Electricians fitting out lighting panelboards need a two-pole bolt-on circuit breaker for 40 A branch circuits. It must protect the wiring from overloads and short circuits. One hand movement switches both poles, and a fault in either opens both, even if the handle is held ON. The handle points to the line end when ON and shows a trip by its position. Fitting is from the front with a screwdriver, and no loose part may fall into the panel. The breaker works indoors at up to 40 °C, is replaced rather than repaired, and will be tested to UL 489.

The panel is fixed. Its bus pads are tapped No. 10-32 at 25.4 mm pitch. At each pole a hook 3 mm thick and 12 mm wide is centred 16.6 mm in front of the bus face; its tip points at the screws, 66 mm from their centres. The dead-front opening runs from 8 to 65 mm from the screw centres, with the plate's back 66.5 mm in front of the bus.

The maker is an established switchgear firm with pressing, moulding, machining, joining, plating and assembly, and with suppliers of castings, springs, electronics, sintered parts and fasteners.

| Subject | Target or limit |
|---|---|
| Volume; factory cost | 300,000 a year; at most US$8 |
| Supply | 120/240 V AC, 60 Hz, 10 kA fault |
| Overload | carry 40 A; trip at 54 A within an hour |
| Short circuit | instant trip from somewhere between 200 and 400 A |
| Terminal rise at 40 A | at most 50 K |
| Width | two 25.4 mm spaces |
| Length; height above bus | at most 100; 90 mm |
| Mass | at most 400 g |
| Hand force | at most 60 N |
| Tripped handle | at least 10° from ON and OFF |
| Bare line terminals, pole to pole | 6.4 mm in air, 9.5 mm over a surface |
| Load wires | 8 AWG copper or aluminium, 3.7 mm across; 2.3 N m |

**Design reasoning**

## What 25.4 mm a pole leaves

Each pole must carry 40 A for years, notice 54 A, and break 10 kA. The fault sets the insulation and the arc space; the overload sets the heater; the hand must not govern how fast the contacts move. All this shares a 25.4 mm space, so I lay the mechanism out flat in the side view and keep the width for walls.

| Choice | Taken | Alternative | Why it loses |
|---|---|---|---|
| Housing | two single-pole cases, joined | one 50.8 mm case | still needs a wall between poles, which could then not be closed and calibrated one at a time |
| Sensing | heated bimetal and magnet | electronic trip | sensors, supply and actuator strain the US$8 aim |
| Switching | spring toggle | handle drives the arm directly | a slow hand draws an arc; a held handle keeps the contacts shut |
| Common trip | internal bar | handle tie alone | a tripped handle does not carry the other toggle over |

The cost aim also settles the housing details. Inner and outer bases come from one mould; a core pin opens the inner one for the trip bar. Each pole is 25.1 mm wide. I allow each moulded half 0.15 mm of tolerance; at the full 25.4 mm a pole, the four halves could reach 51.4 mm, which is 0.6 mm more than two spaces. The mechanism rooms are 10.6 mm deep each side of a pole's middle. Between the poles this leaves up to 2 × 1.95 mm of wall, or 3.1 mm in all at the line end, where the sides lean in.

## Contacts that ignore the hand

The handle carries the contact arm's pivot 12.5 mm from its own axis. A spring runs from the arm to a cradle, which a latch holds still. Moving the handle takes the arm's pivot across the spring's line, and the arm snaps over.

The spring has 0.9 mm wire, 7 mm outside diameter and 11 coils, so its rate is 81,500 × 0.9⁴ / (8 × 6.1³ × 11) = 2.7 N/mm. Closed, it is stretched from 18.2 to 27.2 mm and pulls 24 N. Its line passes 3.4 mm from the arm's pivot and the contacts meet about 25.7 mm out: 24 × 3.4 / 25.7 = 3.2 N of contact force. That is modest. A stronger spring would raise it, but also the latch load and the hand force.

When the latch lets go, the cradle falls 22.5° and takes the spring's anchor across the arm's pivot. The arm opens with the handle still ON, and a tab on the cradle knocks it to break a light weld. The gap is then 8.2 mm; OFF or tripped it is 14 to 15 mm. A free handle is levered to 5° on the ON side of its middle. With 19° of swing each way, that is 14° from ON and 24° from OFF.

## One latch, released by heat or by flux

The spring acts 9.7 mm from the cradle's pivot and the latch about 34 mm, so the latch holds only 24 × 9.7 / 34 = 7 N. The cradle's tip engages a window in a rocking armature by 0.8 mm.

The bimetal is 7 × 0.8 mm and carries the pole's current. At an estimated 0.95 mΩ it makes 40² × 0.00095 = 1.5 W. Hot, it bends towards the load end and its hooks pull the armature off the cradle. I expect this at about 50 A. A steel yoke round the same strip draws the armature down on a short circuit, at an estimated 320 A. A set screw bends the load strap under the bimetal's root to adjust the latch.

## Taking the other pole along

With the handle 5° on the ON side, a latched pole's toggle has not yet crossed, so a tie outside would leave that pole closed. Instead, the falling cradle strikes a lever on a 3.6 mm square bar. The other pole's lever turns its armature 5.2°, which is 24.8 × sin 5.2° = 2.2 mm at the latch against 0.8 mm of engagement. The difference covers play.

## Keeping the arc in and the wires still

A floating steel U, 17.4 mm wide, stands round the contact gap to draw in, split and cool the arc. Gas leaves along the back wall through the load end, away from the operator. Deep lips interrupt the case seam at three places beside the arc and its vent. A tongue in the front wall reaches 3.2 mm beyond the ordinary lip and so adds 6.4 mm of surface path.

The wire is clamped directly on the load strap in an aluminium lug. Moulded ribs grip the strap between lug and set screw, to keep the 2.3 N m on the wire from shifting the calibration. A lug screw wound right out could drop among live bus bars and start an arc. Two lands in the case therefore leave 6.6 mm between them for the screwdriver and stop the 7.8 mm head. About 6 mm of the screw is then still in the lug's thread, and the wire opening is clear.

At the line end, feet 12.4 mm wide leave 25.1 − 12.4 = 12.7 mm between poles. Each foot stands 0.15 mm inside the middle of its bus pad, or 0.3 mm with the smallest cases; its screw hole gives 0.28 mm and its slot in the case another 0.15 mm. The screw rides in a sliding retainer. It reaches 4.9 mm into the bus and lifts 6 mm, so its tip clears the bus while the breaker swings in.

## Pieces for 300,000 breakers a year

| Pieces | Material | Process and what it asks |
|---|---|---|
| Bases, covers | BMC | compression moulding: 0.6° draft, every room open to the seam |
| Handles | bakelite | compression moulding, with a slide between the legs |
| Trip bar, levers | PBT-GF30 V0 | injection moulding; gates away from running faces |
| Line and load straps, arms | copper ETP | progressive die: open bend radii; straps tinned except at the braze |
| Cradles, armatures | steel DC01 | dies, then case-hardening; armature's latch edge shaved square |
| Magnets, chutes | steel DC01 | progressive die, nickel |
| Handle tie | steel DC01 | blanked, folded on a multi-slide, case-hardened |
| Bimetals | bimetal strip steel | blanked along the strip |
| Screw retainers | stainless spring steel 301 | progressive die, one bend |
| Contacts | tungsten-copper contact | pressed, sintered, silvered: plain tablets |
| Lugs | aluminium 6061-T6 | extruded, sawn, tapped, tinned |
| Line and lug screws | bolt steel 23MnB4 | cold headed, rolled threads |
| Rivets | cold-heading steel C10C | cold headed, hollow tail |
| Springs | spring steel | coiled |

BMC suits the walls near the arc because it does not melt. Coring pockets thin its heavy sections, for mass and an even cure. The tie pin, conical washers, M3 set screws and nuts, and copper braid are bought.

## Each pole is filled from its open side

1. Braze the contacts to arm and line strap. Put retainer, washer and line screw on the line strap. Weld the magnet to the bimetal and braze on the load strap; add armature, lug and lug screw.
2. Lay the line terminal into the base, then handle and cradle. Hook the spring on the arm, slide the arm into the handle's open seats, hook the spring's other end into the cradle and add the chute.
3. Press in the trip unit and weld on the braid. Add trip lever, set screw with nut, and latch spring.
4. Close the cover, calibrate under current and seal the set screw.
5. Join the poles over the trip bar and set two rivets through both. Two further holes stay empty.
6. Fit handle tie and pin, then test.

## Check against the brief

| Target | Verdict |
|---|---|
| Volume | not shown: every made piece has a volume process, but mould cavities and calibrating time have to be worked out |
| US$8 | not costed; the shared base mould, pressings and the bimetal trip serve it |
| 240 V, 10 kA | to be tested |
| Carry 40 A, trip at 54 A | to be tested; release expected near 50 A |
| Instant trip, 200 to 400 A | to be tested; estimated 275 to 385 A, depending on latch friction |
| 50 K rise | to be tested; about 3 W a pole expected |
| Width | met: 50.2 mm nominal; 50.2 + 4 × 0.15 = 50.8 mm with all four halves at their upper limit |
| Length, height | met: 89.5 of 100 mm; 79.9 of 90 mm at the handle's highest point |
| Mass | met by estimate: 291 to 326 g against 400 g |
| Hand force | to be tested; 20 to 30 N estimated |
| Tripped handle | met by geometry: 14° and 24° against 10°; its return there to be tested |
| Terminal spacing | met: 12.7 mm, at worst 12.7 − 0.3 − 2 × 0.15 = 12.1 mm, against 6.4 mm in air and 9.5 mm over a surface |
| No loose part | met by geometry: retainers hold the line screws, and lands 6.6 mm apart stop the 7.8 mm heads of the lug screws; the lands' strength to be tested |
| Panel fit | met: 4 mm slot for the 3 mm hook; raised front 55.7 mm long in the 57 mm opening |
| One hand movement, ON to the line end | met by geometry: the tie joins both handles, which lean 19° that way at ON |
| Fitted from the front, replaced whole | met by geometry: line screws face the front, lug screws lean 20° from it; the case is riveted |
| Indoors, up to 40 °C | to be tested: warm air lowers the release current, so 40 A must be carried at 40 °C |
| UL 489 | to be tested in full before release |
| 8 AWG, 2.3 N m | wire fits: 5.9 mm opening; torque to be tested |
| Both poles open, handle held | gap 8.2 mm; action to be tested |

Four weak spots stay open. Contact force is low, which keeps latch and hand loads down but makes contact heating a test to watch; above 50 K, the spring must be stiffer or the contacts silver-tungsten. High pivot friction could leave the toggle balanced at dead centre with the contacts open, so the pivots are greased; if it still hangs, the arm's round heads must be smaller or smoother. The magnetic trip's upper estimate lies close to 400 A; should tests exceed that, the 0.5 mm gaps beside the armature must shrink. 
The lands that stop the lug screws are moulded, and a screw forced hard against them could chip them; then they must be thicker than their present 2 mm.

design.py (build123d, millimetres) builds the pieces and their assembly, and ends with product, the parts list, where each made piece names the folder of its shop programs. Its other words: bodies: what moves as one, the first standing still; joins: how the copies of a body hold; joints: a tree, each at 0 in the pose drawn; after: joints that move first; holds_by: the pair that keeps a setting, or hand, or load; stops: copies that meet at the end of a range; followers: pushed along until they touch; springs: their two ends; cables: drawn only; order: each copy with the way it comes from, and how far; show: about six seconds of the product at work; stands: false if it is held, hung or bolted down; mounted: what a wall, door or bench holds; flexes: a piece that bends as the hinge; pushed: stays until it is moved on; part_of: the larger machine; yearly: how many are made in a year; spec: the ratings, loads, sizes and flows of such a product; tools: tool points with their payload; harnesses: wires and cables with their ends, holds and runs, cut to length. Part 1 of 2:

FILE: design.py
from math import cos, radians, sin, tan

from build123d import *

# Pieces are drawn in a pole's side view: X from the front to the back, Y from the load end up, Z across the pole.


def turned(point, angle, about=(0, 0)):
    """A point given from a pivot, after turning about that pivot."""
    c, s = cos(radians(angle)), sin(radians(angle))
    return (about[0] + c * point[0] - s * point[1], about[1] + s * point[0] + c * point[1])


def seen_from(pivot, angle, point):
    """A point of the side view, in the frame of a piece that is turned about its pivot."""
    return turned((point[0] - pivot[0], point[1] - pivot[1]), -angle)


# Case
PITCH = 25.1  # a pole's width: the panel's 25.4 less 0.15 of moulding tolerance for each half
POLES = (-PITCH / 2, PITCH / 2)
SIDE = PITCH / 2
PARTING = 9  # the mould's parting line, and the half width of the raised front
FLOOR = 10.6
LAP, DEEP_LAP = 3.3, 8  # the base's lips reach so far past the middle
WALL = 11.6  # the mechanism's room begins here
DRAFT = 0.6
JOURNAL = 10.1  # depth of the handle's bearings
SHOULDER, BACK, LINE_BACK = 4.5, 60.4, 57
TOP, LINE_TOP, LINE_FRONT = 79.2, 82.8, 33.7
FRONT = [(SHOULDER, 75.3), (0, 74, 0.4), (0, 20.7, 0.4), (SHOULDER, 19.6)]
PROFILE = [(SHOULDER, 12.4, 0.3), (6.9, 12.4), (6.9, 10.4, 0.3), (9, 10.3), (14.8, 0, 0.6), (26.5, 0, 2), (30.5, 0.8, 2),
           (43.9, 0.8, 0.6), (52, 15), (56, 15), (56, 13.3, 0.4), (BACK, 13.3, 1.2), (BACK, 57, 0.6), (LINE_BACK, 58.2),
           (LINE_BACK, LINE_TOP, 0.6), (LINE_FRONT, LINE_TOP, 0.6), (LINE_FRONT, TOP), (SHOULDER, TOP, 0.4)]
LIP = [(-1, 13.5), (8.5, 13.5), (8.5, 30), (14, 30), (14, 62), (19, 62), (19, 81), (-1, 81)]
TONGUE_X, TONGUE_T, TONGUE_LAP = 2.2, 1.4, 6.5  # a tongue and groove in the front wall: about 10 of creepage to the front face
TONGUE = [(TONGUE_X, 52.3), (TONGUE_X, 22.4, 0.5), (5.4, 22.4)]
BARRIERS = [[(38, 67.5), (42.5, 67.5), (42.5, 77.6), (38, 77.6)],  # deep lips: between cradle and line strap
            [(49.5, 65.5), (58, 65.5), (58, 75.3), (49.5, 75.3)],  # round the hole beside the arc
            [(48, 21), (61, 21), (61, 32), (56.5, 32), (48, 23.5)]]  # round the rivet beside the vent
CORING = [[(38.8, 25.4), (43.2, 14), (43.2, 25.2)], [(51.7, 33), (57.6, 33), (57.6, 45), (51.7, 41)],
          [(12.8, 25.4), (12.8, 21.6), (17, 20.6), (17, 16.2), (26, 19.5), (26, 22), (16, 22)], [(17, 2.2), (33, 2.6), (33, 5.6), (17, 4)],
          [(45.5, 56), (51.5, 56), (51.5, 64), (45.5, 64)], [(27.8, 9), (38.8, 13), (36.4, 19.8), (25.4, 15.8)], [(44, 78), (55, 78), (55, 79.8), (44, 79.8)]]
PANELS = [([(35.4, 14.5), (50.5, 19.9), (50.5, 60), (35.4, 65.3)], 0.25), ([(50, 25), (56.2, 25), (56.2, 58), (50, 60.15)], 0.12),
          ([(10, 12.7), (15, 2.5), (19.4, 2.5), (19.4, 12.7)], 0.2), ([(5.5, 12.7), (5.5, -1), (17.5, -1), (10.3, 12.7)], 0.5),
          ([(50, 12), (61, 12), (61, 25), (50, 25)], 0.3), ([(17.5, 71.6), (34, 71.6), (34, 80), (17.5, 80)], 0.12)]
LEAN, LEAN_FROM, CORNER = 0.65, 66, 1.2  # the sides of the line end, and the bevel of its front corners
RIVETS, SPARE_HOLES = [(11.3, 74.6), (56, 25)], [(54, 70.5), (13.3, 18)]
RIVET_HEAD, RIVET_HEAD_H, RIVET_RIM, RIVET_ROLL = 5.6, 1.4, 0.5, 5
RIVET_D, RIVET_BORE, BORE_IN = 3, 2.1, 1.2
SINK_R, HEAD_SINK, TAIL_SINK = 3.35, 2, SIDE - PARTING
RIVET_GRIP = 2 * PITCH - HEAD_SINK - TAIL_SINK

# Handle and tie
HUB_AT, HUB_R, TRUNNION_R = (8.5, 60.5), 7.5, 1.5
SWING, TRIPPED = 19, 5  # to ON or OFF from the window's middle; the tripped lever leans towards ON
ON, OFF = SWING - TRIPPED, -SWING - TRIPPED
LEVER_L, LEVER_W, LEVER_T, PIN_OUT = 17.8, 12.7, 6.8, 13.5
WINDOW = (LEVER_T / 2 + HUB_AT[0] * sin(radians(SWING))) / cos(radians(SWING)) + 0.1
LEG_L, LEG_ANGLE, LEG_R = 12.5, 3, 3.2
LEG_GAP = [(2, -3.7), (40, -4.1), (40, 4.1), (2, 3.7)]  # between the two legs, for cradle and spring
LOBE_AT, LOBE_R = turned((15.4, 0), 20), 1.2  # lifts the cradle on reset
TIE_T, TIE_R, TIE_L, TIE_HOLE = 0.6, 0.6, 35, 3.6
TIE_FACE, TIE_WING, TIE_TAB_END, TIE_TAB_W = 17.7, (16, 11.3), 10.6, 5.4  # out from the handle's axis
TIE_BEND = (4.85, LEVER_T / 2 + 0.05 - TIE_R)  # half sizes of the tie's flat middle
PIN_D, PIN_L, TIE_EYE = 3, 24, 3.1

# Contact arm, from its pivot and lying closed
ARM_T, ARM_R, ARM_Z = 1.5, 1.2, 3.9
BALL_R, ARM_NECK, NECK_ANGLE = 1.4, 0.65, 20  # each web ends in a small round head that rocks in an open seat of the handle
SEAT_MOUTH = (-79, 45)  # on the handle: it clears the neck's flared underside at OFF, and its top on contacts that are worn right down
CONTACT, CONTACT_T, CONTACT_AT, WIPE = (5.4, 4), 1, (25.4, 12.2), 0.7
ARM_HOOK, APRON_W, APRON_NECK, APRON_NOTCH = (22, 5), 4.8, 2.4, 1.6
ARM_OPEN, BELLY_AT, BELLY_SLANT, BELLY_L = -39, (5, -0.6), 14.5, 20.3  # the open arm lies with this edge on a rib of the base
ARM_HIGH = CONTACT_AT[1] - CONTACT_T - ARM_T - ARM_R  # the bridge is bent from this edge
BRIDGE = (ARM_HOOK[0] + ARM_R, CONTACT_AT[0] + CONTACT[1] / 2 + 0.2)
ARM_PIVOT = turned((LEG_L, 0), LEG_ANGLE - TRIPPED, HUB_AT)
FIXED_AT = turned((LEG_L, 0), LEG_ANGLE - SWING, (HUB_AT[0] + CONTACT_AT[0] + WIPE, HUB_AT[1] + CONTACT_AT[1]))
STOP_RIB = [(3.6, -2.4, 1), (24, -2.4, 1), (24, 0, 1), (3.6, 0, 1)]  # along the arm's belly; its nose levers a tripped handle to the middle

# Cradle, from its pivot and lying latched
CRADLE_AT, CRADLE_T, CRADLE_R, CRADLE_PIN, FALL = (35, 71.2), 1.2, 0.8, 3.6, 22.5
CRADLE_HOOK, HOOK_HOLE, CRADLE_NOSE, CRADLE_TIP = (-19.6, -11.1), 1.6, -22.2, -34.45
CRADLE_EYE, EYE_R = CRADLE_PIN + 0.2, 3.4
RESET_EDGE = seen_from(CRADLE_AT, FALL, turned(LOBE_AT, -TRIPPED, HUB_AT))[1] + LOBE_R - CRADLE_R
# Its tabs: the middle of the edge, the edge's heading, the width, how far it reaches across. The kicker knocks the arm open, the striker turns the trip bar.
RESET_TAB = ((-14.2, RESET_EDGE), 180, 4, LEVER_W / 2)
KICKER = ((-8.6, -3.3), 30, 3, ARM_Z + ARM_T + 0.3)
STRIKER = ((-18.6, -20.3), -33, 3, -5)

# Trip unit
ARMATURE_AT, ARMATURE_T, ARMATURE_W, ARMATURE_ENDS = (10.2, 36.8), 1.5, 11, (-5.7, 35.8)
RELEASE, EAR, EAR_REACH = 5.2, 1.6, 8
LATCH = CRADLE_AT[0] - ARMATURE_AT[0]
BIMETAL_Y, BIMETAL_T, BIMETAL_W, BIMETAL_ENDS = 31.6, 0.8, 7, (4.5, 47.8)
HOOK_L, FORK_X, FORK_W = 4.4, 45.2, 2.8
FLAG_X, FLAG_Z, FLAG_R, BRAID_X = (39, 46), -9.5, 3, 44.4  # the flag carries the fault current, so it is as wide as the strip
MAGNET_T, MAGNET_R, MAGNET_ENDS = 1.5, 1.2, (16.5, 36.9)
POLE_NOSE_L, POLE_NOSE_H = 4.5, 3  # the poles reach on over the flag
PAD_X, PAD_D, PAD_H = 30, 1.6, 0.7  # the magnet's one weld; it stands off, so that the bimetal can curl
MAGNET_Y = BIMETAL_Y - PAD_H
WAIST_Z, MAGNET_GAP, POLE_LAP = 3.9, 0.5, 0.1  # the armature's waist is drawn in between the poles from about 320 A
SET_SCREW_X, SET_SCREW_L, NUT_Y = 8.5, 6, 25.4  # screwed in, it bends the load strap, lowers the hooks and so shortens the latch's bite
BAR_AT = (14.3, 42)
BAR, BAR_R, BAR_L, BAR_HUB_R, RIB_R, RIB_APART, CRUSH = 3.6, 0.4, 46, 3.7, 0.4, 2.3, 0.045
FINGER_Z, FINGER_T, FINGER_W, FINGER_TIP, FINGER_SLANT, FINGER_TURN, NOSE_R = -1.2, 2.6, 2.6, 2, 30, 9.5, 1.2
STRUCK = seen_from(BAR_AT, 0, turned(turned((STRIKER[2] / 2, -CRADLE_R - CRADLE_T), STRIKER[1], STRIKER[0]), FALL, CRADLE_AT))  # where the falling cradle lands
NOSE = seen_from(BAR_AT, 0, turned((13.8, ARMATURE_T / 2 + NOSE_R), -RELEASE, ARMATURE_AT))  # presses the armature off the cradle
BACK_STOP = turned((WALL - BAR_AT[0] + NOSE_R, 4.4), -FINGER_TURN)  # meets the front wall when the bar is at rest

# Springs
SPRING_OD, SPRING_WIRE, SPRING_COILS, SPRING_FREE = 7, 0.9, 11, 18.2
SPRING_FROM, SPRING_TO = Vector(turned(CRADLE_HOOK, FALL, CRADLE_AT)), Vector(turned(ARM_HOOK, ARM_OPEN, ARM_PIVOT))
SPRING_L = (SPRING_TO - SPRING_FROM).length
LATCH_OD, LATCH_WIRE, LATCH_FREE, LATCH_L, LATCH_FROM = 4.2, 0.4, 12.5, 8.5, (6.5, 38.1)

# Line terminal
STRAP_T, STRAP_R, STRAP_W, FOOT_R = 1.6, 1.3, 12.4, 1.6
FOOT_X, FOOT_TOP, STRAP_Y, SCREW_Y, FOOT_HOLE = 68.8, 89.5, 74.5, 84.2, 5.4
TONGUE_Y = FIXED_AT[1] + CONTACT_T + STRAP_T / 2
LOOP_X, LOOP_R = 42.4, (STRAP_Y - STRAP_T / 2 - TONGUE_Y) / 2  # the strap turns back round a rib
LINE_PATH = [(FOOT_X + STRAP_T / 2, FOOT_TOP), (FOOT_X + STRAP_T / 2, STRAP_Y + STRAP_T / 2, FOOT_R),
             (LOOP_X, STRAP_Y + STRAP_T / 2, LOOP_R), (LOOP_X, TONGUE_Y, LOOP_R), (49.4, TONGUE_Y)]
CLIP_T, CLIP_W, CLIP_TOP, CLIP_END, CLIP_GAP, CLIP_CORNER, LIFT = 0.3, 11.6, 89, 51, 4.2, 2.5, 6
CLIP_PATH = [(FOOT_X - CLIP_T / 2, CLIP_TOP), (FOOT_X - CLIP_T / 2, STRAP_Y + STRAP_T + CLIP_T / 2, FOOT_R - CLIP_T),
             (CLIP_END, STRAP_Y + STRAP_T + CLIP_T / 2)]
CLIP_WINDOW = [(-4.4, -3), (4.4, -3), (4.4, -2.2), (CLIP_GAP / 2, -2.2), (CLIP_GAP / 2, 2.2), (4.4, 2.2), (4.4, 3),
               (-4.4, 3), (-4.4, 2.2), (-CLIP_GAP / 2, 2.2), (-CLIP_GAP / 2, -2.2), (-4.4, -2.2)]
SCREW_D, SCREW_PITCH, SCREW_L = 4.83, 0.794, 8  # No. 10-32 UNF, into the panel's bus strap
SCREW_HEAD, SCREW_HEAD_H, SCREW_RIM = 9.2, 3.5, 1.2
NECK_D, NECK_L = 3.8, 2  # keeps the screw captive
CROSS, CROSS_W, CROSS_DEEP = 4.8, 1.2, 2.3
WASHER_D, WASHER_BORE, WASHER_T, WASHER_H = 9.5, 5, 0.9, 1.2

# Load terminal, in the lug's frame: X along its screw, Y along the wire
LUG_AT, LUG_TILT, LUG_W, LUG_L = (31, 14), 20, 10.2, 10
LUG_ENDS, LUG_ROOM, LUG_ROOM_W = (-7.5, 9.5), (-1, 6.5), 7.2  # for 8 to 6 AWG wire
LUG_SCREW_D, LUG_PITCH, LUG_SCREW_L, LUG_OPEN = 6.35, 0.907, 13.5, 4.4  # 1/4-28 UNF
LUG_HEAD, LUG_HEAD_H, LUG_RIM, LUG_SLOT, LUG_SLOT_DEEP = 7.8, 3, 1.6, 1.2, 1.7
LUG_LAND, LUG_DRIVER, LUG_BACK = (-19, -17), 6.6, 1.9  # lands in the case let the screwdriver past but stop the screw's head when it has backed out so far
LOAD_W, LOAD_Y, GRIP_X, GRIP_R = 6.6, 25, (21, 30.5), 0.8  # the strap is pressed in between two pairs of ribs
LOAD_END = turned((LUG_ROOM[1] - STRAP_T / 2, -LUG_L / 2), LUG_TILT, LUG_AT)
LOAD_PATH = [(BIMETAL_ENDS[0], BIMETAL_Y - STRAP_T / 2), (11.5, BIMETAL_Y - STRAP_T / 2, STRAP_R), (17.3, LOAD_Y, STRAP_R),
             (LOAD_END[0] - (LOAD_Y - LOAD_END[1]) * tan(radians(LUG_TILT)), LOAD_Y, STRAP_R), LOAD_END]

# Arc chute
CHUTE_T, CHUTE_R, CHUTE_W, CHUTE_X, CHUTE_Y, CHUTE_H = 0.8, 0.8, 17.4, (44, 53.2), 55, 11
CHUTE_SLOT, CHUTE_SLOTS, CHUTE_STEP = (10, 1.6), 3, 3.2


def outline(corners):
    """A face from corners (x, y), or (x, y, radius) where they are rounded."""
    with BuildSketch() as sketch:
        Polygon(*[c[:2] for c in corners], align=None)
        for x, y, radius in [c for c in corners if len(c) == 3]:
            fillet(sketch.vertices().sort_by_distance((x, y, 0))[0], radius)
    return sketch.face()


def box(x0, y0, x1, y1, radius=0):
    return [(x, y, radius) if radius else (x, y) for x, y in ((x0, y0), (x1, y0), (x1, y1), (x0, y1))]


def disc(centre, radius):
    return Face(Wire.make_circle(radius)).translate(centre)


def band(path, thickness, play=0):
    """The section of a strip bent along a path, whose corners give their inside radius."""
    with BuildLine() as line:
        FilletPolyline(*[p[:2] for p in path], radius=[p[2] + thickness / 2 for p in path[1:-1]])
    with BuildSketch() as sketch:
        trace(line.line, thickness + 2 * play)
    return sketch.face()


def drafted(face, z0, z1, beyond=0):
    """A prism from z0 that narrows towards z1 by the moulds' draft; it may run on beyond z0."""
    way = 1 if z1 > z0 else -1
    prism = Solid.extrude(face, (0, 0, z1 - z0 + way * beyond)).translate((0, 0, z0 - way * beyond))
    return prism.draft(prism.faces().filter_by(Plane.XY, reverse=True), Plane((0, 0, z0), z_dir=(0, 0, way)), DRAFT)


def peg(centre, radius, z0, z1):
    """A drafted pin with a lead-in at z1."""
    pin = drafted(disc(centre, radius), z0, z1)
    return pin.chamfer(0.4, None, pin.faces().sort_by(Axis.Z)[-1 if z1 > z0 else 0].edges())


def flange(origin, along, up, width, thickness, radius, corners):
    """A square bend from a sheet's edge, and the flat beyond it (x along the edge, y on from the bend)."""
    edge = Plane(origin, x_dir=along, z_dir=up)  # on the sheet's inner face; y points off the edge
    with BuildPart() as bent:
        with BuildSketch(Plane.XZ):
            with Locations((0, -thickness / 2)):
                Rectangle(width, thickness)
        revolve(axis=Axis((0, 0, radius), (1, 0, 0)), revolution_arc=90)
        with BuildSketch(Plane.XZ.offset(-radius)):
            add(outline([(c[0], c[1] + radius, *c[2:]) for c in corners]))
        extrude(amount=thickness, dir=(0, 1, 0))
    return bent.part.moved(edge.location)


def tab(width, length, radius=0.6):
    return [(-width / 2, 0), (width / 2, 0), (width / 2, length, radius), (-width / 2, length, radius)]


def pockets():
    """The rooms of a pole, each with its depth into the cover and into the base."""
    shelf = 46.6
    ledge = [turned((0, y), FALL, CRADLE_AT) for y in (-29, -32)]
    chamber = [(16, 76.7, 1), (16, 70.9), (WALL, 68.2), (WALL, 28.3), (PAD_X, 28.3), (46.3, 27.3, 1), (49.2, 30.2, 1), (49.2, ledge[1][1], 0.5), ledge[1], ledge[0],
               (45.2, shelf), (42.5, shelf + 3), (42.3, 69.8), (39.1, 67.9), (39.1, 76.7, 1)]
    vent = [(41.6, TONGUE_Y), (41.6, shelf), (53.8, shelf, 0.5), (53.8, shelf - 2, 0.5), (51, shelf - 4.5, 1), (51, 29.5, 2), (45, 23.5, 2), (45, 10.6, 1), (49, 6.8),
            (52, 10.4), (49, 13.2, 1), (49, 22.8, 2), (56, 29.8, 2), (58.2, 30.5, 1), (58.2, 54, 1), (55.2, 56, 1), (55.2, 66.8, 0.5), (52.4, 66.8), (50.4, 69.6), (50.4, TONGUE_Y)]
    lug = [turned(p, LUG_TILT, LUG_AT) for p in box(LUG_ENDS[0] - 0.15, -LUG_L / 2 - 0.15, LUG_ENDS[1] + 0.15, LUG_L / 2 + 0.15)]
    wire_end = [turned(p, LUG_TILT, LUG_AT) for p in box(LUG_ROOM[0], 0, LUG_ROOM[1] - 0.5, LUG_L / 2 + 2)]
    x, y = HUB_AT
    lever, spring, armature = LEVER_W / 2 + 0.25, LATCH_OD / 2 + 0.2, ARMATURE_W / 2 + 0.25
    return [
        (disc(HUB_AT, HUB_R + 0.3), lever, lever),
        (outline(box(-1, y - WINDOW, x, y + WINDOW)), lever, lever),
        (outline(box(3, 9, 12, 14.4)), 3.5, 3.5),  # notch to the lug screw and the calibration screw
        (outline([(10, -1), (49, -1), (49, 6), (33, 6.6), (33, 10), (20, 10), (10, 6.6)]), 1.7, 1.7),  # slot through the load end
        (outline(chamber), FLOOR, FLOOR),
        (outline(vent), 7, 7),  # arc chamber, and a vent with its own mouth in the slanted end
        (outline([(51.8, 13, 0.5), (55.8, 13), (55.8, 19, 1), (51.8, 19, 1)]), 6.8, 6.8),  # takes the panel's hook
        (disc(HUB_AT, TRUNNION_R + 0.2), JOURNAL, JOURNAL),
        (outline(box(LATCH_FROM[0] - spring, 29.2, 13, 39)), armature, armature),  # armature and the bimetal's root
        (disc(ARMATURE_AT, 1.25), EAR_REACH + 0.3, EAR_REACH + 0.3),
        (outline(box(LATCH_FROM[0] - spring, 38, LATCH_FROM[0] + spring, LATCH_FROM[1] + LATCH_L + 0.04)), LAP + 0.1, spring),
        (band(LOAD_PATH[:-1], STRAP_T, 0.3), LOAD_W / 2 + 0.15, LOAD_W / 2 + 0.15),
        (band([(GRIP_X[1], LOAD_Y), *LOAD_PATH[-2:]], STRAP_T, 0.15), LOAD_W / 2 + 0.15, LOAD_W / 2 + 0.15),
        (outline([(WALL - 1, 29.5), (17, LOAD_Y), (19.5, LOAD_Y), (19.5, 29.5)]), 3.7, 3.7),  # lets the calibration screw bend the strap
        (outline(box(SET_SCREW_X - 1.7, 13, SET_SCREW_X + 1.7, 30)), 3.5, 1.7),
        (outline(box(SET_SCREW_X - 2.9, NUT_Y - 0.04, SET_SCREW_X + 2.9, NUT_Y + 2.55)), 3.5, 3.4),
        (outline(lug), LUG_W / 2 + 0.2, LUG_W / 2 + 0.2),
        (outline(wire_end), 3.7, 3.7),
        (band([*LINE_PATH[:-1], (50.4, TONGUE_Y)], STRAP_T, 0.12), STRAP_W / 2 + 0.15, STRAP_W / 2 + 0.15),
        (outline(box(CLIP_END - LIFT - 0.5, STRAP_Y + 1, LINE_BACK + 1, STRAP_Y + STRAP_T + CLIP_T + 0.25)), CLIP_W / 2 + 0.2, CLIP_W / 2 + 0.2),
        (outline(box(CHUTE_X[0] - 0.2, CHUTE_Y - 0.2, CHUTE_X[1] + 0.2, CHUTE_Y + CHUTE_H + 0.2)), CHUTE_W / 2 + 0.15, CHUTE_W / 2 + 0.15),
        *[(outline([(*c, 0.5) for c in corners]), FLOOR, FLOOR) for corners in CORING],
    ]


def lips():
    """Where the base reaches past the middle into the cover, and how far."""
    return [(outline(LIP), LAP), (band(TONGUE, TONGUE_T), TONGUE_LAP), *[(outline(corners), DEEP_LAP) for corners in BARRIERS]]


def bar_hole(way):
    return drafted(disc(BAR_AT, BAR_HUB_R - 0.7), way * PARTING, way * SIDE)


def make_half(way, inner):
    """A base (way 1) or a cover (way -1); an inner one is open for the trip bar."""
    lap, floor = DEEP_LAP if way > 0 else 0, way * (FLOOR + 0.1)
    with BuildPart() as half:
        add(drafted(outline(PROFILE + FRONT), way * PARTING, -lap))
        add(drafted(outline(PROFILE), way * PARTING, way * SIDE))
        with BuildSketch(Plane.XZ.offset(-FRONT[-1][1] - 0.4)):  # blend along the raised front
            Polygon((SHOULDER - 1, way * PARTING), (SHOULDER + 0.2, way * PARTING), (SHOULDER + 0.2, way * (PARTING + 1.3)), align=None)
        extrude(amount=FRONT[0][1] - FRONT[-1][1] - 0.8, dir=(0, 1, 0))
        if way > 0:
            add(Solid.make_box(90, 90, SIDE + 1).translate((-2, -2, 0)).fuse(*[drafted(face, 0, -reach) for face, reach in lips()]), mode=Mode.INTERSECT)
        else:
            for face, reach in lips():
                add(drafted(Face(face.outer_wire().offset_2d(0.1, Kind.INTERSECTION)), 0, -reach), mode=Mode.SUBTRACT)
        for face, into_cover, into_base in pockets():
            add(drafted(face, 0, into_base if way > 0 else -into_cover, lap), mode=Mode.SUBTRACT)

        # arc barrier, which guides the arm; a rib that keeps the cradle's tip over its window and the braid off the magnet; bearings
        add(drafted(outline(box(39.6, 49.5, CHUTE_X[0] - 0.3, 67.3)), floor, way * (ARM_Z + ARM_T + 0.3)))
        add(drafted(outline([(30, 38.7, 0.5), (39, 38.7, 0.5), (39, 43.3, 1), (36.5, 43.3, 1), (34, 40.4, 1), (30, 40.4, 0.5)]), floor, way * (CRADLE_T / 2 + 0.25)))
        add(drafted(disc(BAR_AT, BAR_HUB_R + 1.8), floor, way * 7.5))
        add(drafted(disc(BAR_AT, BAR_HUB_R + 0.13), 0, way * 11, lap), mode=Mode.SUBTRACT)
        add(drafted(disc(CRADLE_AT, EYE_R), floor, way * (CRADLE_T / 2 + 0.12)))
        if way > 0:  # the cradle's pivot and its stop beyond reset, the open arm's stop, and the ribs that grip the load strap
            add(peg(CRADLE_AT, CRADLE_PIN / 2, 1, -3))
            add(drafted(outline(box(19.5, 72.8, 21.7, 77.8, 0.5)), floor, 2))
            add(drafted(outline(STOP_RIB).moved(ARM * at(BELLY_AT, BELLY_SLANT)), ARM_Z + 0.1, ARM_Z, FLOOR - ARM_Z))
            with BuildSketch():
                with Locations([(x, LOAD_Y) for x in GRIP_X]), GridLocations(0, STRAP_T + 2 * (GRIP_R - CRUSH), 1, 2):
                    Circle(GRIP_R)
            extrude(amount=LOAD_W / 2 + 0.2)
        else:
            add(drafted(disc(CRADLE_AT, CRADLE_PIN / 2 + 0.1), 0, -6), mode=Mode.SUBTRACT)

        # ways for the screwdrivers and the wire
        with Locations(Plane((45, SCREW_Y, 0), z_dir=(1, 0, 0))):
            Cylinder(3.05, 30, mode=Mode.SUBTRACT)
        with BuildSketch(Plane.YZ.offset(30)):
            Polygon((LINE_TOP - 0.8, 0), (LINE_TOP + 0.2, 8), (LINE_TOP + 0.2, -8), align=None)
        extrude(amount=30, dir=(1, 0, 0), mode=Mode.SUBTRACT)
        with BuildSketch(LUG * Plane.YZ.offset(LUG_ENDS[0] - 0.1).location):
            Circle(4.7)
            with Locations((0.3, 0)):
                Rectangle(9.2, 10, mode=Mode.INTERSECT)
        extrude(amount=-22, mode=Mode.SUBTRACT)
        add(drafted(outline(box(LUG_LAND[0], -3, LUG_LAND[1], 3)).moved(LUG), way * 5, way * LUG_DRIVER / 2))  # keeps the lug screw captive
        with Locations(LUG * Location((1.7, -12, 0), (90, 0, 0))):
            Cylinder(3.4, 16, mode=Mode.SUBTRACT)

        for hole in RIVETS:
            if inner and way < 0:  # spigots in the other pole's rivet seats keep the two poles in line
                add(peg(hole, SINK_R - 0.06, -SIDE, -SIDE - HEAD_SINK))
            else:
                add(drafted(disc(hole, SINK_R), way * SIDE, way * (SIDE - (TAIL_SINK if way > 0 else HEAD_SINK))), mode=Mode.SUBTRACT)
        for hole in RIVETS + SPARE_HOLES:
            add(drafted(disc(hole, RIVET_D / 2 + 0.25), 0, way * (SIDE + HEAD_SINK), lap), mode=Mode.SUBTRACT)
        for hole in SPARE_HOLES:
            add(drafted(disc(hole, 2.25), way * SIDE, way * PARTING), mode=Mode.SUBTRACT)

        # the side: it leans in at the line end, and has shallow panels and a ring round the trip bar's knock-out
        with BuildSketch(Plane.YZ.offset(LINE_FRONT - 0.2)):
            Polygon((LEAN_FROM, way * SIDE), (LINE_TOP + 1, way * SIDE), (LINE_TOP + 1, way * (SIDE - LEAN)), align=None)
        extrude(amount=LINE_BACK, dir=(1, 0, 0), mode=Mode.SUBTRACT)
        with BuildSketch(Plane.XZ.offset(-TOP)):
            with Locations((LINE_FRONT, way * (SIDE - LEAN))):
                RegularPolygon(CORNER, 4)
        extrude(amount=LINE_TOP - TOP, dir=(0, 1, 0), mode=Mode.SUBTRACT)
        with BuildSketch(Plane.XY.offset(way * SIDE)):
            with Locations(BAR_AT):
                Circle(5.6)
                Circle(4.6, mode=Mode.SUBTRACT)
        extrude(amount=0.4, both=True, mode=Mode.SUBTRACT)
        for corners, depth in PANELS:
            with BuildSketch(Plane.XY.offset(way * SIDE)):
                add(outline(corners))
                with Locations(RIVETS[1]):
                    Circle(5.7, mode=Mode.SUBTRACT)
            extrude(amount=depth, both=True, mode=Mode.SUBTRACT)
        if inner:
            add(bar_hole(way), mode=Mode.SUBTRACT)
    return half.part


def make_outer_base():
    return make_half(1, inner=False)


def make_inner_base():
    return make_half(1, inner=True)


def make_outer_cover():
    return make_half(-1, inner=False)


def make_inner_cover():
    return make_half(-1, inner=True)


def make_handle():
    pivot = turned((LEG_L, 0), LEG_ANGLE)
    with BuildSketch() as side:
        Circle(HUB_R)
        add(outline([(0, LEVER_T / 2), (-11, LEVER_T / 2), (-LEVER_L, 3, 0.7), (-LEVER_L, -3, 0.7), (-11, -LEVER_T / 2), (0, -LEVER_T / 2)]))
    with BuildSketch() as leg:  # its seat is open as far as the arm's neck sweeps
        with Locations(pivot):
            Circle(LEG_R)
        with Locations(LOBE_AT):
            Circle(LOBE_R)
        Polygon((0, -LEG_R), turned((0, -LEG_R), LEG_ANGLE, pivot), turned((LOBE_R, 0), -45, LOBE_AT), turned((LOBE_R, 0), 120, LOBE_AT), (3, 0), align=None)
        with Locations(pivot):
            Circle(BALL_R + 0.05, mode=Mode.SUBTRACT)
        neck, (low, high) = ARM_NECK + 0.08, SEAT_MOUTH
        add(outline([turned(p, a, pivot) for p, a in (((0, 0), low), ((8, 0), low), ((8, 0), 0), ((8, neck), high), ((0, neck), high))]), mode=Mode.SUBTRACT)
    with BuildPart() as handle:
        for way in (1, -1):
            add(drafted(leg.face(), 0, way * LEVER_W / 2))
            add(drafted(side.face(), 0, way * LEVER_W / 2))
            add(peg((0, 0), TRUNNION_R, way * LEVER_W / 2, way * (JOURNAL - 0.25)))
        with BuildSketch(Plane.XZ):
            add(outline(LEG_GAP))
        extrude(amount=HUB_R + 1, both=True, mode=Mode.SUBTRACT)
        for way in (1, -1):  # with its draft the hole spans 3 H12, as ISO 13337 asks
            add(drafted(disc((-PIN_OUT, 0), PIN_D / 2 + 0.06), way * LEVER_W / 2, 0), mode=Mode.SUBTRACT)
    return handle.part


TIE_BENT = TIE_FACE - TIE_T - TIE_R  # where the tie's bends end
TIE_TAB = tab(TIE_TAB_W, TIE_BENT - TIE_TAB_END, 1.5)
TIE_FLANGE = [(-TIE_BEND[0], 0), (TIE_BEND[0], 0), (TIE_BEND[0], TIE_BENT - TIE_WING[0]), (TIE_L / 2, TIE_BENT - TIE_WING[0], 0.5),
              (TIE_L / 2, TIE_BENT - TIE_WING[1], 0.5), (-TIE_L / 2, TIE_BENT - TIE_WING[1], 0.5),
              (-TIE_L / 2, TIE_BENT - TIE_WING[0], 0.5), (-TIE_BEND[0], TIE_BENT - TIE_WING[0])]


def make_handle_tie():
    x = TIE_T - TIE_FACE
    with BuildPart() as tie:
        with BuildSketch(Plane.YZ.offset(-TIE_FACE)):
            Rectangle(2 * TIE_BEND[1], 2 * TIE_BEND[0])
            Circle(TIE_HOLE / 2, mode=Mode.SUBTRACT)
        extrude(amount=TIE_T)
        for way in (1, -1):
            add(flange((x, way * TIE_BEND[1], 0), (0, 0, -way), (1, 0, 0), 2 * TIE_BEND[0], TIE_T, TIE_R, TIE_FLANGE))
            add(flange((x, 0, way * TIE_BEND[0]), (0, way, 0), (1, 0, 0), TIE_TAB_W, TIE_T, TIE_R, TIE_TAB))
        with Locations((-PIN_OUT, 0)):
            Cylinder(TIE_EYE / 2, PITCH, mode=Mode.SUBTRACT)
    return tie.part


def make_tie_pin():
    with BuildPart() as pin:
        Cylinder(PIN_D / 2, PIN_L)
        chamfer(pin.edges().filter_by(GeomType.CIRCLE), 0.15)
        Cylinder(PIN_D / 2 - 0.3, PIN_L, mode=Mode.SUBTRACT)
        with Locations((PIN_D / 2, 0)):
            Box(PIN_D, 0.36, PIN_L, mode=Mode.SUBTRACT)
    return pin.part


ARM_HEAD = [(1.33, ARM_NECK, 0.3), (0.58, BALL_R, BALL_R - 0.02), (-BALL_R, BALL_R, BALL_R - 0.02)]
ARM_HORN = [(12, 7.2, 3), (8.1, 9.4, 1), (7, 3.2, 1)]  # takes the cradle's kick
ARM_WEB = [(BRIDGE[0], ARM_HIGH), (BRIDGE[0] - 1, ARM_HIGH, 0.8), *ARM_HORN,
           *[(*turned((x, y), NECK_ANGLE), r) for x, y, r in [*ARM_HEAD, *[(x, -y, r) for x, y, r in reversed(ARM_HEAD)]]],
           (*BELLY_AT, 2), (*turned((BELLY_L, 0), BELLY_SLANT, BELLY_AT), 1.5), (BRIDGE[1], ARM_HIGH - 1.5, 1), (BRIDGE[1], ARM_HIGH)]
APRON_SIDE = [(x / 2, ARM_HIGH - ARM_HOOK[1] + y * APRON_NOTCH, r) for x, y, r in
              ((APRON_W, -0.5, 0.4), (APRON_NECK, -0.5, 0.7), (APRON_NECK, 0.5, 0.7), (APRON_W, 0.5, 0.4), (APRON_W, 1.5, 0.8))]
APRON = [(-APRON_W / 2, 0), (APRON_W / 2, 0), *APRON_SIDE, *[(-x, y, r) for x, y, r in reversed(APRON_SIDE)]]


def make_contact_arm():
    # two webs straddle cradle and spring; their bridge carries the contact, and the spring is hooked round the neck of its apron
    wide = BRIDGE[1] - BRIDGE[0]
    with BuildPart() as arm:
        with BuildSketch(Plane.XY.offset(ARM_Z)):
            add(outline(ARM_WEB))
        extrude(amount=ARM_T, dir=(0, 0, 1))
        add(flange((sum(BRIDGE) / 2, ARM_HIGH, ARM_Z), (-1, 0, 0), (0, 0, -1), wide, ARM_T, ARM_R, box(-wide / 2, 0, wide / 2, ARM_Z - ARM_R)))
        mirror(about=Plane.XY)
        add(flange((BRIDGE[0], ARM_HIGH + ARM_R, 0), (0, 0, 1), (0, -1, 0), APRON_W, ARM_T, ARM_R, APRON))
    return arm.part


def make_contact():
    with BuildPart() as contact:
        with BuildSketch():
            RectangleRounded(*CONTACT, 0.6)
        extrude(amount=-CONTACT_T)
        chamfer(contact.edges().group_by(Axis.Z)[-1], 0.25)
    return contact.part


def tab_edge(middle, heading, width, reach):
    """The corners of the cradle's edge from which a tab is bent, with a short land on each side."""
    ends = [turned((x, 0), heading, middle) for x in (-width / 2 - 1, -width / 2, width / 2, width / 2 + 1)]
    return [(*ends[0], 0.6), ends[1], ends[2], (*ends[3], 0.6)]


def cradle_tab(width, reach):
    return tab(width, abs(reach) - CRADLE_T / 2 - CRADLE_R)


CRADLE_TABS = [RESET_TAB, KICKER, STRIKER]
CRADLE_WEB = [(EYE_R, -EYE_R, EYE_R - 0.05), (EYE_R, EYE_R, EYE_R - 0.05), (-2.5, EYE_R, 4), (-9.3, 1.2, 2), *tab_edge(*RESET_TAB), (CRADLE_NOSE, -9.5, 3), (CRADLE_NOSE, -12.5, 3),
              *tab_edge(*STRIKER), (-4.2, -31, 3), (-0.8, CRADLE_TIP), (0, CRADLE_TIP), (0, -28.5, 1.5), (-18.3, -16.6, 0.8), (-17, -12.5, 2),
              (-16.4, -6.8, 1), (-13.6, -6.7, 1), *tab_edge(*KICKER), (-2.5, -EYE_R, 2)]


def make_cradle():
    # carries the spring's anchor; its tip is latched
    with BuildPart() as cradle:
        with BuildSketch():
            add(outline(CRADLE_WEB))
            Circle(CRADLE_EYE / 2, mode=Mode.SUBTRACT)
            with Locations(CRADLE_HOOK):
                Circle(HOOK_HOLE / 2, mode=Mode.SUBTRACT)
        extrude(amount=CRADLE_T / 2, both=True)
        for middle, heading, width, reach in CRADLE_TABS:
            way = 1 if reach > 0 else -1
            add(flange((*middle, way * CRADLE_T / 2), turned((-way, 0), heading), (0, 0, way), width, CRADLE_T, CRADLE_R, cradle_tab(width, reach)))
    return cradle.part


WAIST_X, GUIDE_Z = MAGNET_ENDS[0] - 1.5 - ARMATURE_AT[0], FORK_W / 2 - 0.15
ARMATURE_SIDE = [(ARMATURE_ENDS[0], -ARMATURE_W / 2, 0.8), (-EAR / 2, -ARMATURE_W / 2), (-EAR / 2, -EAR_REACH, 0.75), (EAR / 2, -EAR_REACH, 0.75),
                 (EAR / 2, -ARMATURE_W / 2), (WAIST_X, -ARMATURE_W / 2, 0.7), (WAIST_X, -WAIST_Z, 0.7), (ARMATURE_ENDS[1], -WAIST_Z, 0.5),
                 (ARMATURE_ENDS[1], -GUIDE_Z, 0.4), (ARMATURE_ENDS[1] + 2.4, -GUIDE_Z, 0.6)]
ARMATURE_PLATE = ARMATURE_SIDE + [(c[0], -c[1], *c[2:]) for c in reversed(ARMATURE_SIDE)]
LATCH_WINDOW = box(LATCH - 4, -1.5, LATCH, 1.5, 0.4)


def make_armature():
    # rocks on two ears; the shaved edge of its window holds the cradle's tip, and the bimetal's fork keeps its end midway between the poles
    with BuildPart() as armature:
        with BuildSketch(Plane.XZ):
            add(outline(ARMATURE_PLATE))
            add(outline(LATCH_WINDOW), mode=Mode.SUBTRACT)
        extrude(amount=ARMATURE_T / 2, both=True)
    return armature.part


HOOK_Y = ARMATURE_AT[1] + ARMATURE_T / 2 + BIMETAL_T / 2 - BIMETAL_Y
BIMETAL_PATH = [(BIMETAL_ENDS[0], BIMETAL_T / 2), (BIMETAL_ENDS[1], BIMETAL_T / 2, BIMETAL_T), (BIMETAL_ENDS[1], HOOK_Y, BIMETAL_T), (BIMETAL_ENDS[1] - HOOK_L, HOOK_Y)]
FLAG = [(FLAG_X[0], -BIMETAL_W / 2, FLAG_R), (FLAG_X[0], FLAG_Z, 0.6), (FLAG_X[1], FLAG_Z, 0.6), (FLAG_X[1], -BIMETAL_W / 2)]


def make_bimetal():
    # a copper-clad grade of about 0.95 milliohms, heated by the pole's current; the braid is welded across the flag
    # its forked end hooks over the armature with the non-magnetic high-expansion layer, so that no flux holds the latch in
    with BuildPart() as bimetal:
        extrude(band(BIMETAL_PATH, BIMETAL_T), BIMETAL_W / 2, both=True)
        with BuildSketch(Plane.XZ):
            add(outline([(BIMETAL_ENDS[0], 0), (BIMETAL_ENDS[0], -BIMETAL_W / 2), *FLAG, (FLAG_X[1], 0)]))
        extrude(amount=BIMETAL_T, dir=(0, 1, 0))
        with BuildSketch(Plane.XZ):
            add(outline(box(FORK_X, -FORK_W / 2, BIMETAL_ENDS[1] + 1, FORK_W / 2, 0.5)))
        extrude(amount=BIMETAL_T, dir=(0, 1, 0), mode=Mode.SUBTRACT)
        with Locations((BIMETAL_ENDS[1], BIMETAL_T + HOOK_Y)):
            Box(3 * HOOK_L, 2 * HOOK_Y, FORK_W, mode=Mode.SUBTRACT)
    return bimetal.part


MAGNET_L, MAGNET_X, MAGNET_BEND = MAGNET_ENDS[1] - MAGNET_ENDS[0], sum(MAGNET_ENDS) / 2, WAIST_Z + MAGNET_GAP - MAGNET_R
POLE_H, POLE_END = ARMATURE_AT[1] - ARMATURE_T / 2 + POLE_LAP - MAGNET_Y - MAGNET_R, MAGNET_L / 2 + POLE_NOSE_L
POLE_TOP = [(MAGNET_L / 2, POLE_H - POLE_NOSE_H, 0.8), (POLE_END, POLE_H - POLE_NOSE_H, 0.8), (POLE_END, POLE_H, 0.8), (-MAGNET_L / 2, POLE_H, 0.8)]


def magnet_pole(way):
    """A pole's flat, with its nose towards way."""
    return [(-MAGNET_L / 2, 0), (MAGNET_L / 2, 0), *[(way * x, y, r) for x, y, r in POLE_TOP[::way]]]


def make_magnet():
    # a soft-iron yoke that only the pole's current magnetises
    with BuildPart() as magnet:
        with Locations((MAGNET_X, -MAGNET_T / 2)):
            Box(MAGNET_L, MAGNET_T, 2 * MAGNET_BEND)
        for way in (1, -1):
            add(flange((MAGNET_X, 0, way * MAGNET_BEND), (-way, 0, 0), (0, 1, 0), MAGNET_L, MAGNET_T, MAGNET_R, magnet_pole(-way)))
        for y, mode in ((0, Mode.ADD), (-MAGNET_T, Mode.SUBTRACT)):
            with Locations(Plane((PAD_X, y + PAD_H / 2, 0), z_dir=(0, 1, 0))):
                Cone(PAD_D / 2 + PAD_H, PAD_D / 2, PAD_H, mode=mode)
    return magnet.part


def make_line_strap():
    with BuildPart() as strap:
        extrude(band(LINE_PATH, STRAP_T), STRAP_W / 2, both=True)
        with Locations(Plane((FOOT_X, SCREW_Y, 0), z_dir=(1, 0, 0))):
            Cylinder(FOOT_HOLE / 2, 4 * STRAP_T, mode=Mode.SUBTRACT)
    return strap.part


def make_load_strap():
    with BuildPart() as strap:
        extrude(band(LOAD_PATH, STRAP_T), LOAD_W / 2, both=True)
    return strap.part


def make_screw_retainer():
    with BuildPart() as clip:
        extrude(band(CLIP_PATH, CLIP_T), CLIP_W / 2, both=True)
        fillet(clip.edges().filter_by(Axis.X).group_by(Axis.Y)[-1], CLIP_CORNER)
        with BuildSketch(Plane((FOOT_X, SCREW_Y, 0), x_dir=(0, 0, 1), z_dir=(-1, 0, 0))):
            add(outline(CLIP_WINDOW))  # the screw is wound through two tongues, which drop into its neck
        extrude(amount=CLIP_T, both=True, mode=Mode.SUBTRACT)
    return clip.part


CHUTE_BEND = CHUTE_W / 2 - CHUTE_T - CHUTE_R
CHUTE_CHEEK = tab(CHUTE_H, CHUTE_X[1] - CHUTE_X[0] - CHUTE_T - CHUTE_R)


def make_arc_chute():
    # a vented steel U round the contact gap; it touches no live part, so the arc that it draws in is split in two
    with BuildPart() as chute:
        with BuildSketch(Plane.YZ):
            Rectangle(CHUTE_H, 2 * CHUTE_BEND)
            with GridLocations(CHUTE_STEP, 0, CHUTE_SLOTS, 1):
                SlotOverall(*CHUTE_SLOT, rotation=90, mode=Mode.SUBTRACT)
        extrude(amount=-CHUTE_T)
        for way in (1, -1):
            add(flange((-CHUTE_T, 0, way * CHUTE_BEND), (0, -way, 0), (-1, 0, 0), CHUTE_H, CHUTE_T, CHUTE_R, CHUTE_CHEEK))
    return chute.part


LUG_SECTION, LUG_HOLE = box(LUG_ENDS[0], -LUG_W / 2, LUG_ENDS[1], LUG_W / 2, 0.8), box(LUG_ROOM[0], -LUG_ROOM_W / 2, LUG_ROOM[1], LUG_ROOM_W / 2, 0.3)


def make_lug():
    with BuildPart() as lug:
        with BuildSketch(Plane.XZ):
            add(outline(LUG_SECTION))
            add(outline(LUG_HOLE), mode=Mode.SUBTRACT)
        extrude(amount=LUG_L / 2, both=True)
        with BuildSketch(Plane.YZ):
            Circle(LUG_SCREW_D / 2)
        extrude(amount=LUG_ENDS[0], mode=Mode.SUBTRACT)
    return lug.part


def dome(diameter, height, rim):
    """The half section of a domed head that stands on z = 0."""
    radius = (diameter**2 / 4 + (height - rim) ** 2) / (2 * (height - rim))
    with BuildSketch() as section:
        with BuildLine():
            Polyline((0, height), (0, 0), (diameter / 2, 0), (diameter / 2, rim))
            RadiusArc((0, height), (diameter / 2, rim), radius)
        make_face()
    return section.face()


CROSS_RECESS = [turned(p, a) for a in (0, 90, 180, 270) for p in ((CROSS / 2, -CROSS_W / 2), (CROSS / 2, CROSS_W / 2), (1.1, CROSS_W / 2), (CROSS_W / 2, 1.1))]


def make_line_screw():
    with BuildPart() as screw:
        with BuildSketch(Plane.XZ):
            add(dome(SCREW_HEAD, SCREW_HEAD_H, SCREW_RIM))
            add(outline([(0, 0), (0, -SCREW_L), (SCREW_D / 2 - 0.5, -SCREW_L), (SCREW_D / 2, 0.5 - SCREW_L), (SCREW_D / 2, -NECK_L), (NECK_D / 2, -NECK_L), (NECK_D / 2, 0)]))
        revolve(axis=Axis.Z)
        with BuildSketch(Plane.XY.offset(SCREW_HEAD_H)):
            add(outline(CROSS_RECESS))
        extrude(amount=CROSS_DEEP, both=True, mode=Mode.SUBTRACT)
    return screw.part


def make_washer():
    with BuildPart() as washer:
        with BuildSketch(Plane.XZ):
            Polygon((WASHER_D / 2, 0), (WASHER_D / 2, WASHER_T), (WASHER_BORE / 2, WASHER_H), (WASHER_BORE / 2, WASHER_H - WASHER_T), align=None)
        revolve(axis=Axis.Z)
    return washer.part


def make_lug_screw():
    with BuildPart() as screw:
        with BuildSketch(Plane.XZ):
            add(dome(LUG_HEAD, LUG_HEAD_H, LUG_RIM))
            add(outline([(0, 0), (0, -LUG_SCREW_L), (LUG_SCREW_D / 2 - 0.6, -LUG_SCREW_L), (LUG_SCREW_D / 2, 0.6 - LUG_SCREW_L), (LUG_SCREW_D / 2, 0)]))
        revolve(axis=Axis.Z)
        with Locations((0, 0, LUG_HEAD_H)):
            Box(LUG_HEAD + 1, LUG_SLOT, 2 * LUG_SLOT_DEEP, mode=Mode.SUBTRACT)
    return screw.part


def make_rivet():
    end = -RIVET_GRIP
    with BuildPart() as rivet:
        with BuildSketch(Plane.XZ):
            add(dome(RIVET_HEAD, RIVET_HEAD_H, RIVET_RIM))
            add(outline([(0, 0), (0, end + BORE_IN), (RIVET_BORE / 2, end + BORE_IN), (RIVET_BORE / 2, end - 0.55, 0.5), (RIVET_ROLL / 2, end - 0.55, 0.4),
                         (RIVET_ROLL / 2, end), (RIVET_D / 2, end), (RIVET_D / 2, 0)]))
        revolve(axis=Axis.Z)
    return rivet.part


def make_trip_lever():
    # keyed to the square bar that trips both poles together
    with BuildSketch() as finger:
        tip = [(*turned((FINGER_TIP, y), FINGER_SLANT, STRUCK), 0.8) for y in (-FINGER_W, 0)]
        add(outline([(0, -3), NOSE, *tip, (*turned((-4.5, 0), FINGER_SLANT, STRUCK), 2), (0, 1.5)]))
        with Locations(NOSE):
            Circle(NOSE_R)
        SlotCenterPoint((BACK_STOP[0] / 2, BACK_STOP[1] / 2), BACK_STOP, 2 * NOSE_R)
    with BuildPart() as lever:
        add(drafted(finger.face(), FINGER_Z, FINGER_Z - FINGER_T))
        for way in (1, -1):
            add(peg((0, 0), BAR_HUB_R, FINGER_Z, way * 10.75))
            add(drafted(disc((0, 0), 2.65), way * 10.75, FINGER_Z + way * 2.5), mode=Mode.SUBTRACT)
        with BuildSketch():
            RectangleRounded(BAR + 0.2, BAR + 0.2, BAR_R)
            with PolarLocations(BAR / 2 + RIB_R - CRUSH, 4), GridLocations(0, RIB_APART, 1, 2):
                Circle(RIB_R, mode=Mode.SUBTRACT)  # crush ribs take out the backlash
        extrude(amount=SIDE, both=True, mode=Mode.SUBTRACT)
    return lever.part


def make_trip_bar():
    with BuildPart() as bar:
        with BuildSketch():
            RectangleRounded(BAR, BAR, BAR_R)
        extrude(amount=BAR_L / 2, both=True)
        chamfer(bar.edges().filter_by(Plane.XY), 0.3)
    return bar.part

def coil(outside, wire, length):
    with BuildPart() as spring:
        with BuildSketch():
            Circle(outside / 2)
            Circle(outside / 2 - wire, mode=Mode.SUBTRACT)
        extrude(amount=length)
    return spring.part


def make_operating_spring():
    return coil(SPRING_OD, SPRING_WIRE, SPRING_L)


def make_latch_spring():
    return coil(LATCH_OD, LATCH_WIRE, LATCH_L)


def make_calibration_screw():
    with BuildPart() as screw:
        with Locations((0, 0, -SET_SCREW_L / 2)):
            Cylinder(1.5, SET_SCREW_L)
        chamfer(screw.edges().group_by(Axis.Z)[0], 0.35)
        with BuildSketch():
            RegularPolygon(0.75, 6, major_radius=False)
        extrude(amount=-2, mode=Mode.SUBTRACT)
    return screw.part


def make_calibration_nut():
    with BuildPart() as nut:
        with BuildSketch():
            RegularPolygon(2.75, 6, major_radius=False)
            Circle(1.5, mode=Mode.SUBTRACT)
        extrude(amount=2.4)
    return nut.part


def at(point, angle=0):
    return Location(point, (0, 0, angle))


def facing(point, way, across=(0, 0, 1)):
    return Plane(point, x_dir=across, z_dir=way).location


LUG = at(LUG_AT, LUG_TILT)
HANDLE, ARM = at(HUB_AT, -TRIPPED), at(ARM_PIVOT, ARM_OPEN)
SCREW_SEAT = FOOT_X - CLIP_T - WASHER_H
LUG_SEAT = LUG_ROOM[1] - STRAP_T - LUG_OPEN - LUG_SCREW_L
LEFT, MIDDLE, RIGHT = (Plane.YZ.offset(x).location for x in (POLES[0], 0, POLES[1]))


def pair(place, piece):
    return [pole * place * piece for pole in (LEFT, RIGHT)]


if __name__ == "__main__":
    contact, rivet = make_contact(), make_rivet()
    assembly = Compound(children=[
        RIGHT * make_outer_base(),  # Outer base-1
        RIGHT * make_inner_cover(),  # Inner cover-1
        LEFT * make_inner_base(),  # Inner base-1
        LEFT * make_outer_cover(),  # Outer cover-1
        *[MIDDLE * facing((*p, HEAD_SINK - PITCH), (0, 0, -1), (1, 0, 0)) * rivet for p in RIVETS],  # Rivet
        *pair(HANDLE, make_handle()),  # Handle
        MIDDLE * HANDLE * make_handle_tie(),  # Handle tie-1
        MIDDLE * HANDLE * at((-PIN_OUT, 0)) * make_tie_pin(),  # Tie pin-1
        *pair(ARM, make_contact_arm()),  # Contact arm
        *pair(ARM * facing(CONTACT_AT, (0, 1, 0)), contact),  # Moving contact
        *pair(facing(FIXED_AT, (0, -1, 0)), contact),  # Fixed contact
        *pair(at(CRADLE_AT, FALL), make_cradle()),  # Cradle
        *pair(facing(SPRING_FROM, SPRING_TO - SPRING_FROM), make_operating_spring()),  # Operating spring
        *pair(at(ARMATURE_AT, -RELEASE), make_armature()),  # Armature
        *pair(facing(LATCH_FROM, (0, 1, 0)), make_latch_spring()),  # Latch spring
        *pair(at((0, BIMETAL_Y)), make_bimetal()),  # Bimetal
        *pair(at((0, MAGNET_Y)), make_magnet()),  # Magnet
        *pair(Location(), make_load_strap()),  # Load strap
        *pair(facing((SET_SCREW_X, BIMETAL_Y - STRAP_T - SET_SCREW_L), (0, -1, 0)), make_calibration_screw()),  # Calibration screw
        *pair(facing((SET_SCREW_X, NUT_Y), (0, 1, 0)), make_calibration_nut()),  # Calibration nut
        *pair(LUG, make_lug()),  # Lug
        *pair(LUG * facing((LUG_SEAT, 0), (-1, 0, 0)), make_lug_screw()),  # Lug screw
        *pair(Location(), make_line_strap()),  # Line strap
        *pair(Location(), make_screw_retainer()),  # Screw retainer
        *pair(facing((FOOT_X - CLIP_T, SCREW_Y), (-1, 0, 0)), make_washer()),  # Washer
        *pair(facing((SCREW_SEAT, SCREW_Y), (-1, 0, 0)), make_line_screw()),  # Line screw
        *pair(at((CHUTE_X[1], CHUTE_Y + CHUTE_H / 2)), make_arc_chute()),  # Arc chute
        *pair(at(BAR_AT), make_trip_lever()),  # Trip lever
        MIDDLE * at(BAR_AT) * make_trip_bar(),  # Trip bar-1
    ])


def made(folder, material, finish, **more):
    return {"folder": folder, "material": material, "finish": finish, **more}


def spot(n, point):
    """A point of pole n's side view in the product."""
    return [POLES[n - 1] + (tuple(point) + (0,))[2], *tuple(point)[:2]]


def heading(angle):
    return [0, *turned((1, 0), angle)]


def both(*names):
    return [f"{name}-{n}" for n in (1, 2) for name in names]


def each(items):
    return items(1) + items(2)


BASE, COVER = {1: "Inner base-1", 2: "Outer base-1"}, {1: "Outer cover-1", 2: "Inner cover-1"}
CASE, X = "#2c2c2f plastic", [1, 0, 0]
CLOSED, OPEN_AT_ON, OPEN_AT_OFF = ON - ARM_OPEN, 34.3, -34  # the arm's angle on the handle
# The handle and the arm on it: switched off, about to snap shut, and about to snap open
RESTING, MAKING, BREAKING = (OFF + 3.3, -29.4), (9, 21.7), (-4, 25.8)
LATCHED = [(f"cradle {n}", -FALL) for n in (1, 2)]
OVERTRAVEL, BENT = 3.5, 2.8  # the cradle past its latch; the hot bimetal


def lay(*names):
    return {"put": list(names), "from": [-1, 0, 0], "travel": 30}


def switch(handle, arm, seconds, *others):
    return {"move": {"handle": handle, "arm 1": arm, "arm 2": arm, **dict(others)}, "seconds": seconds}
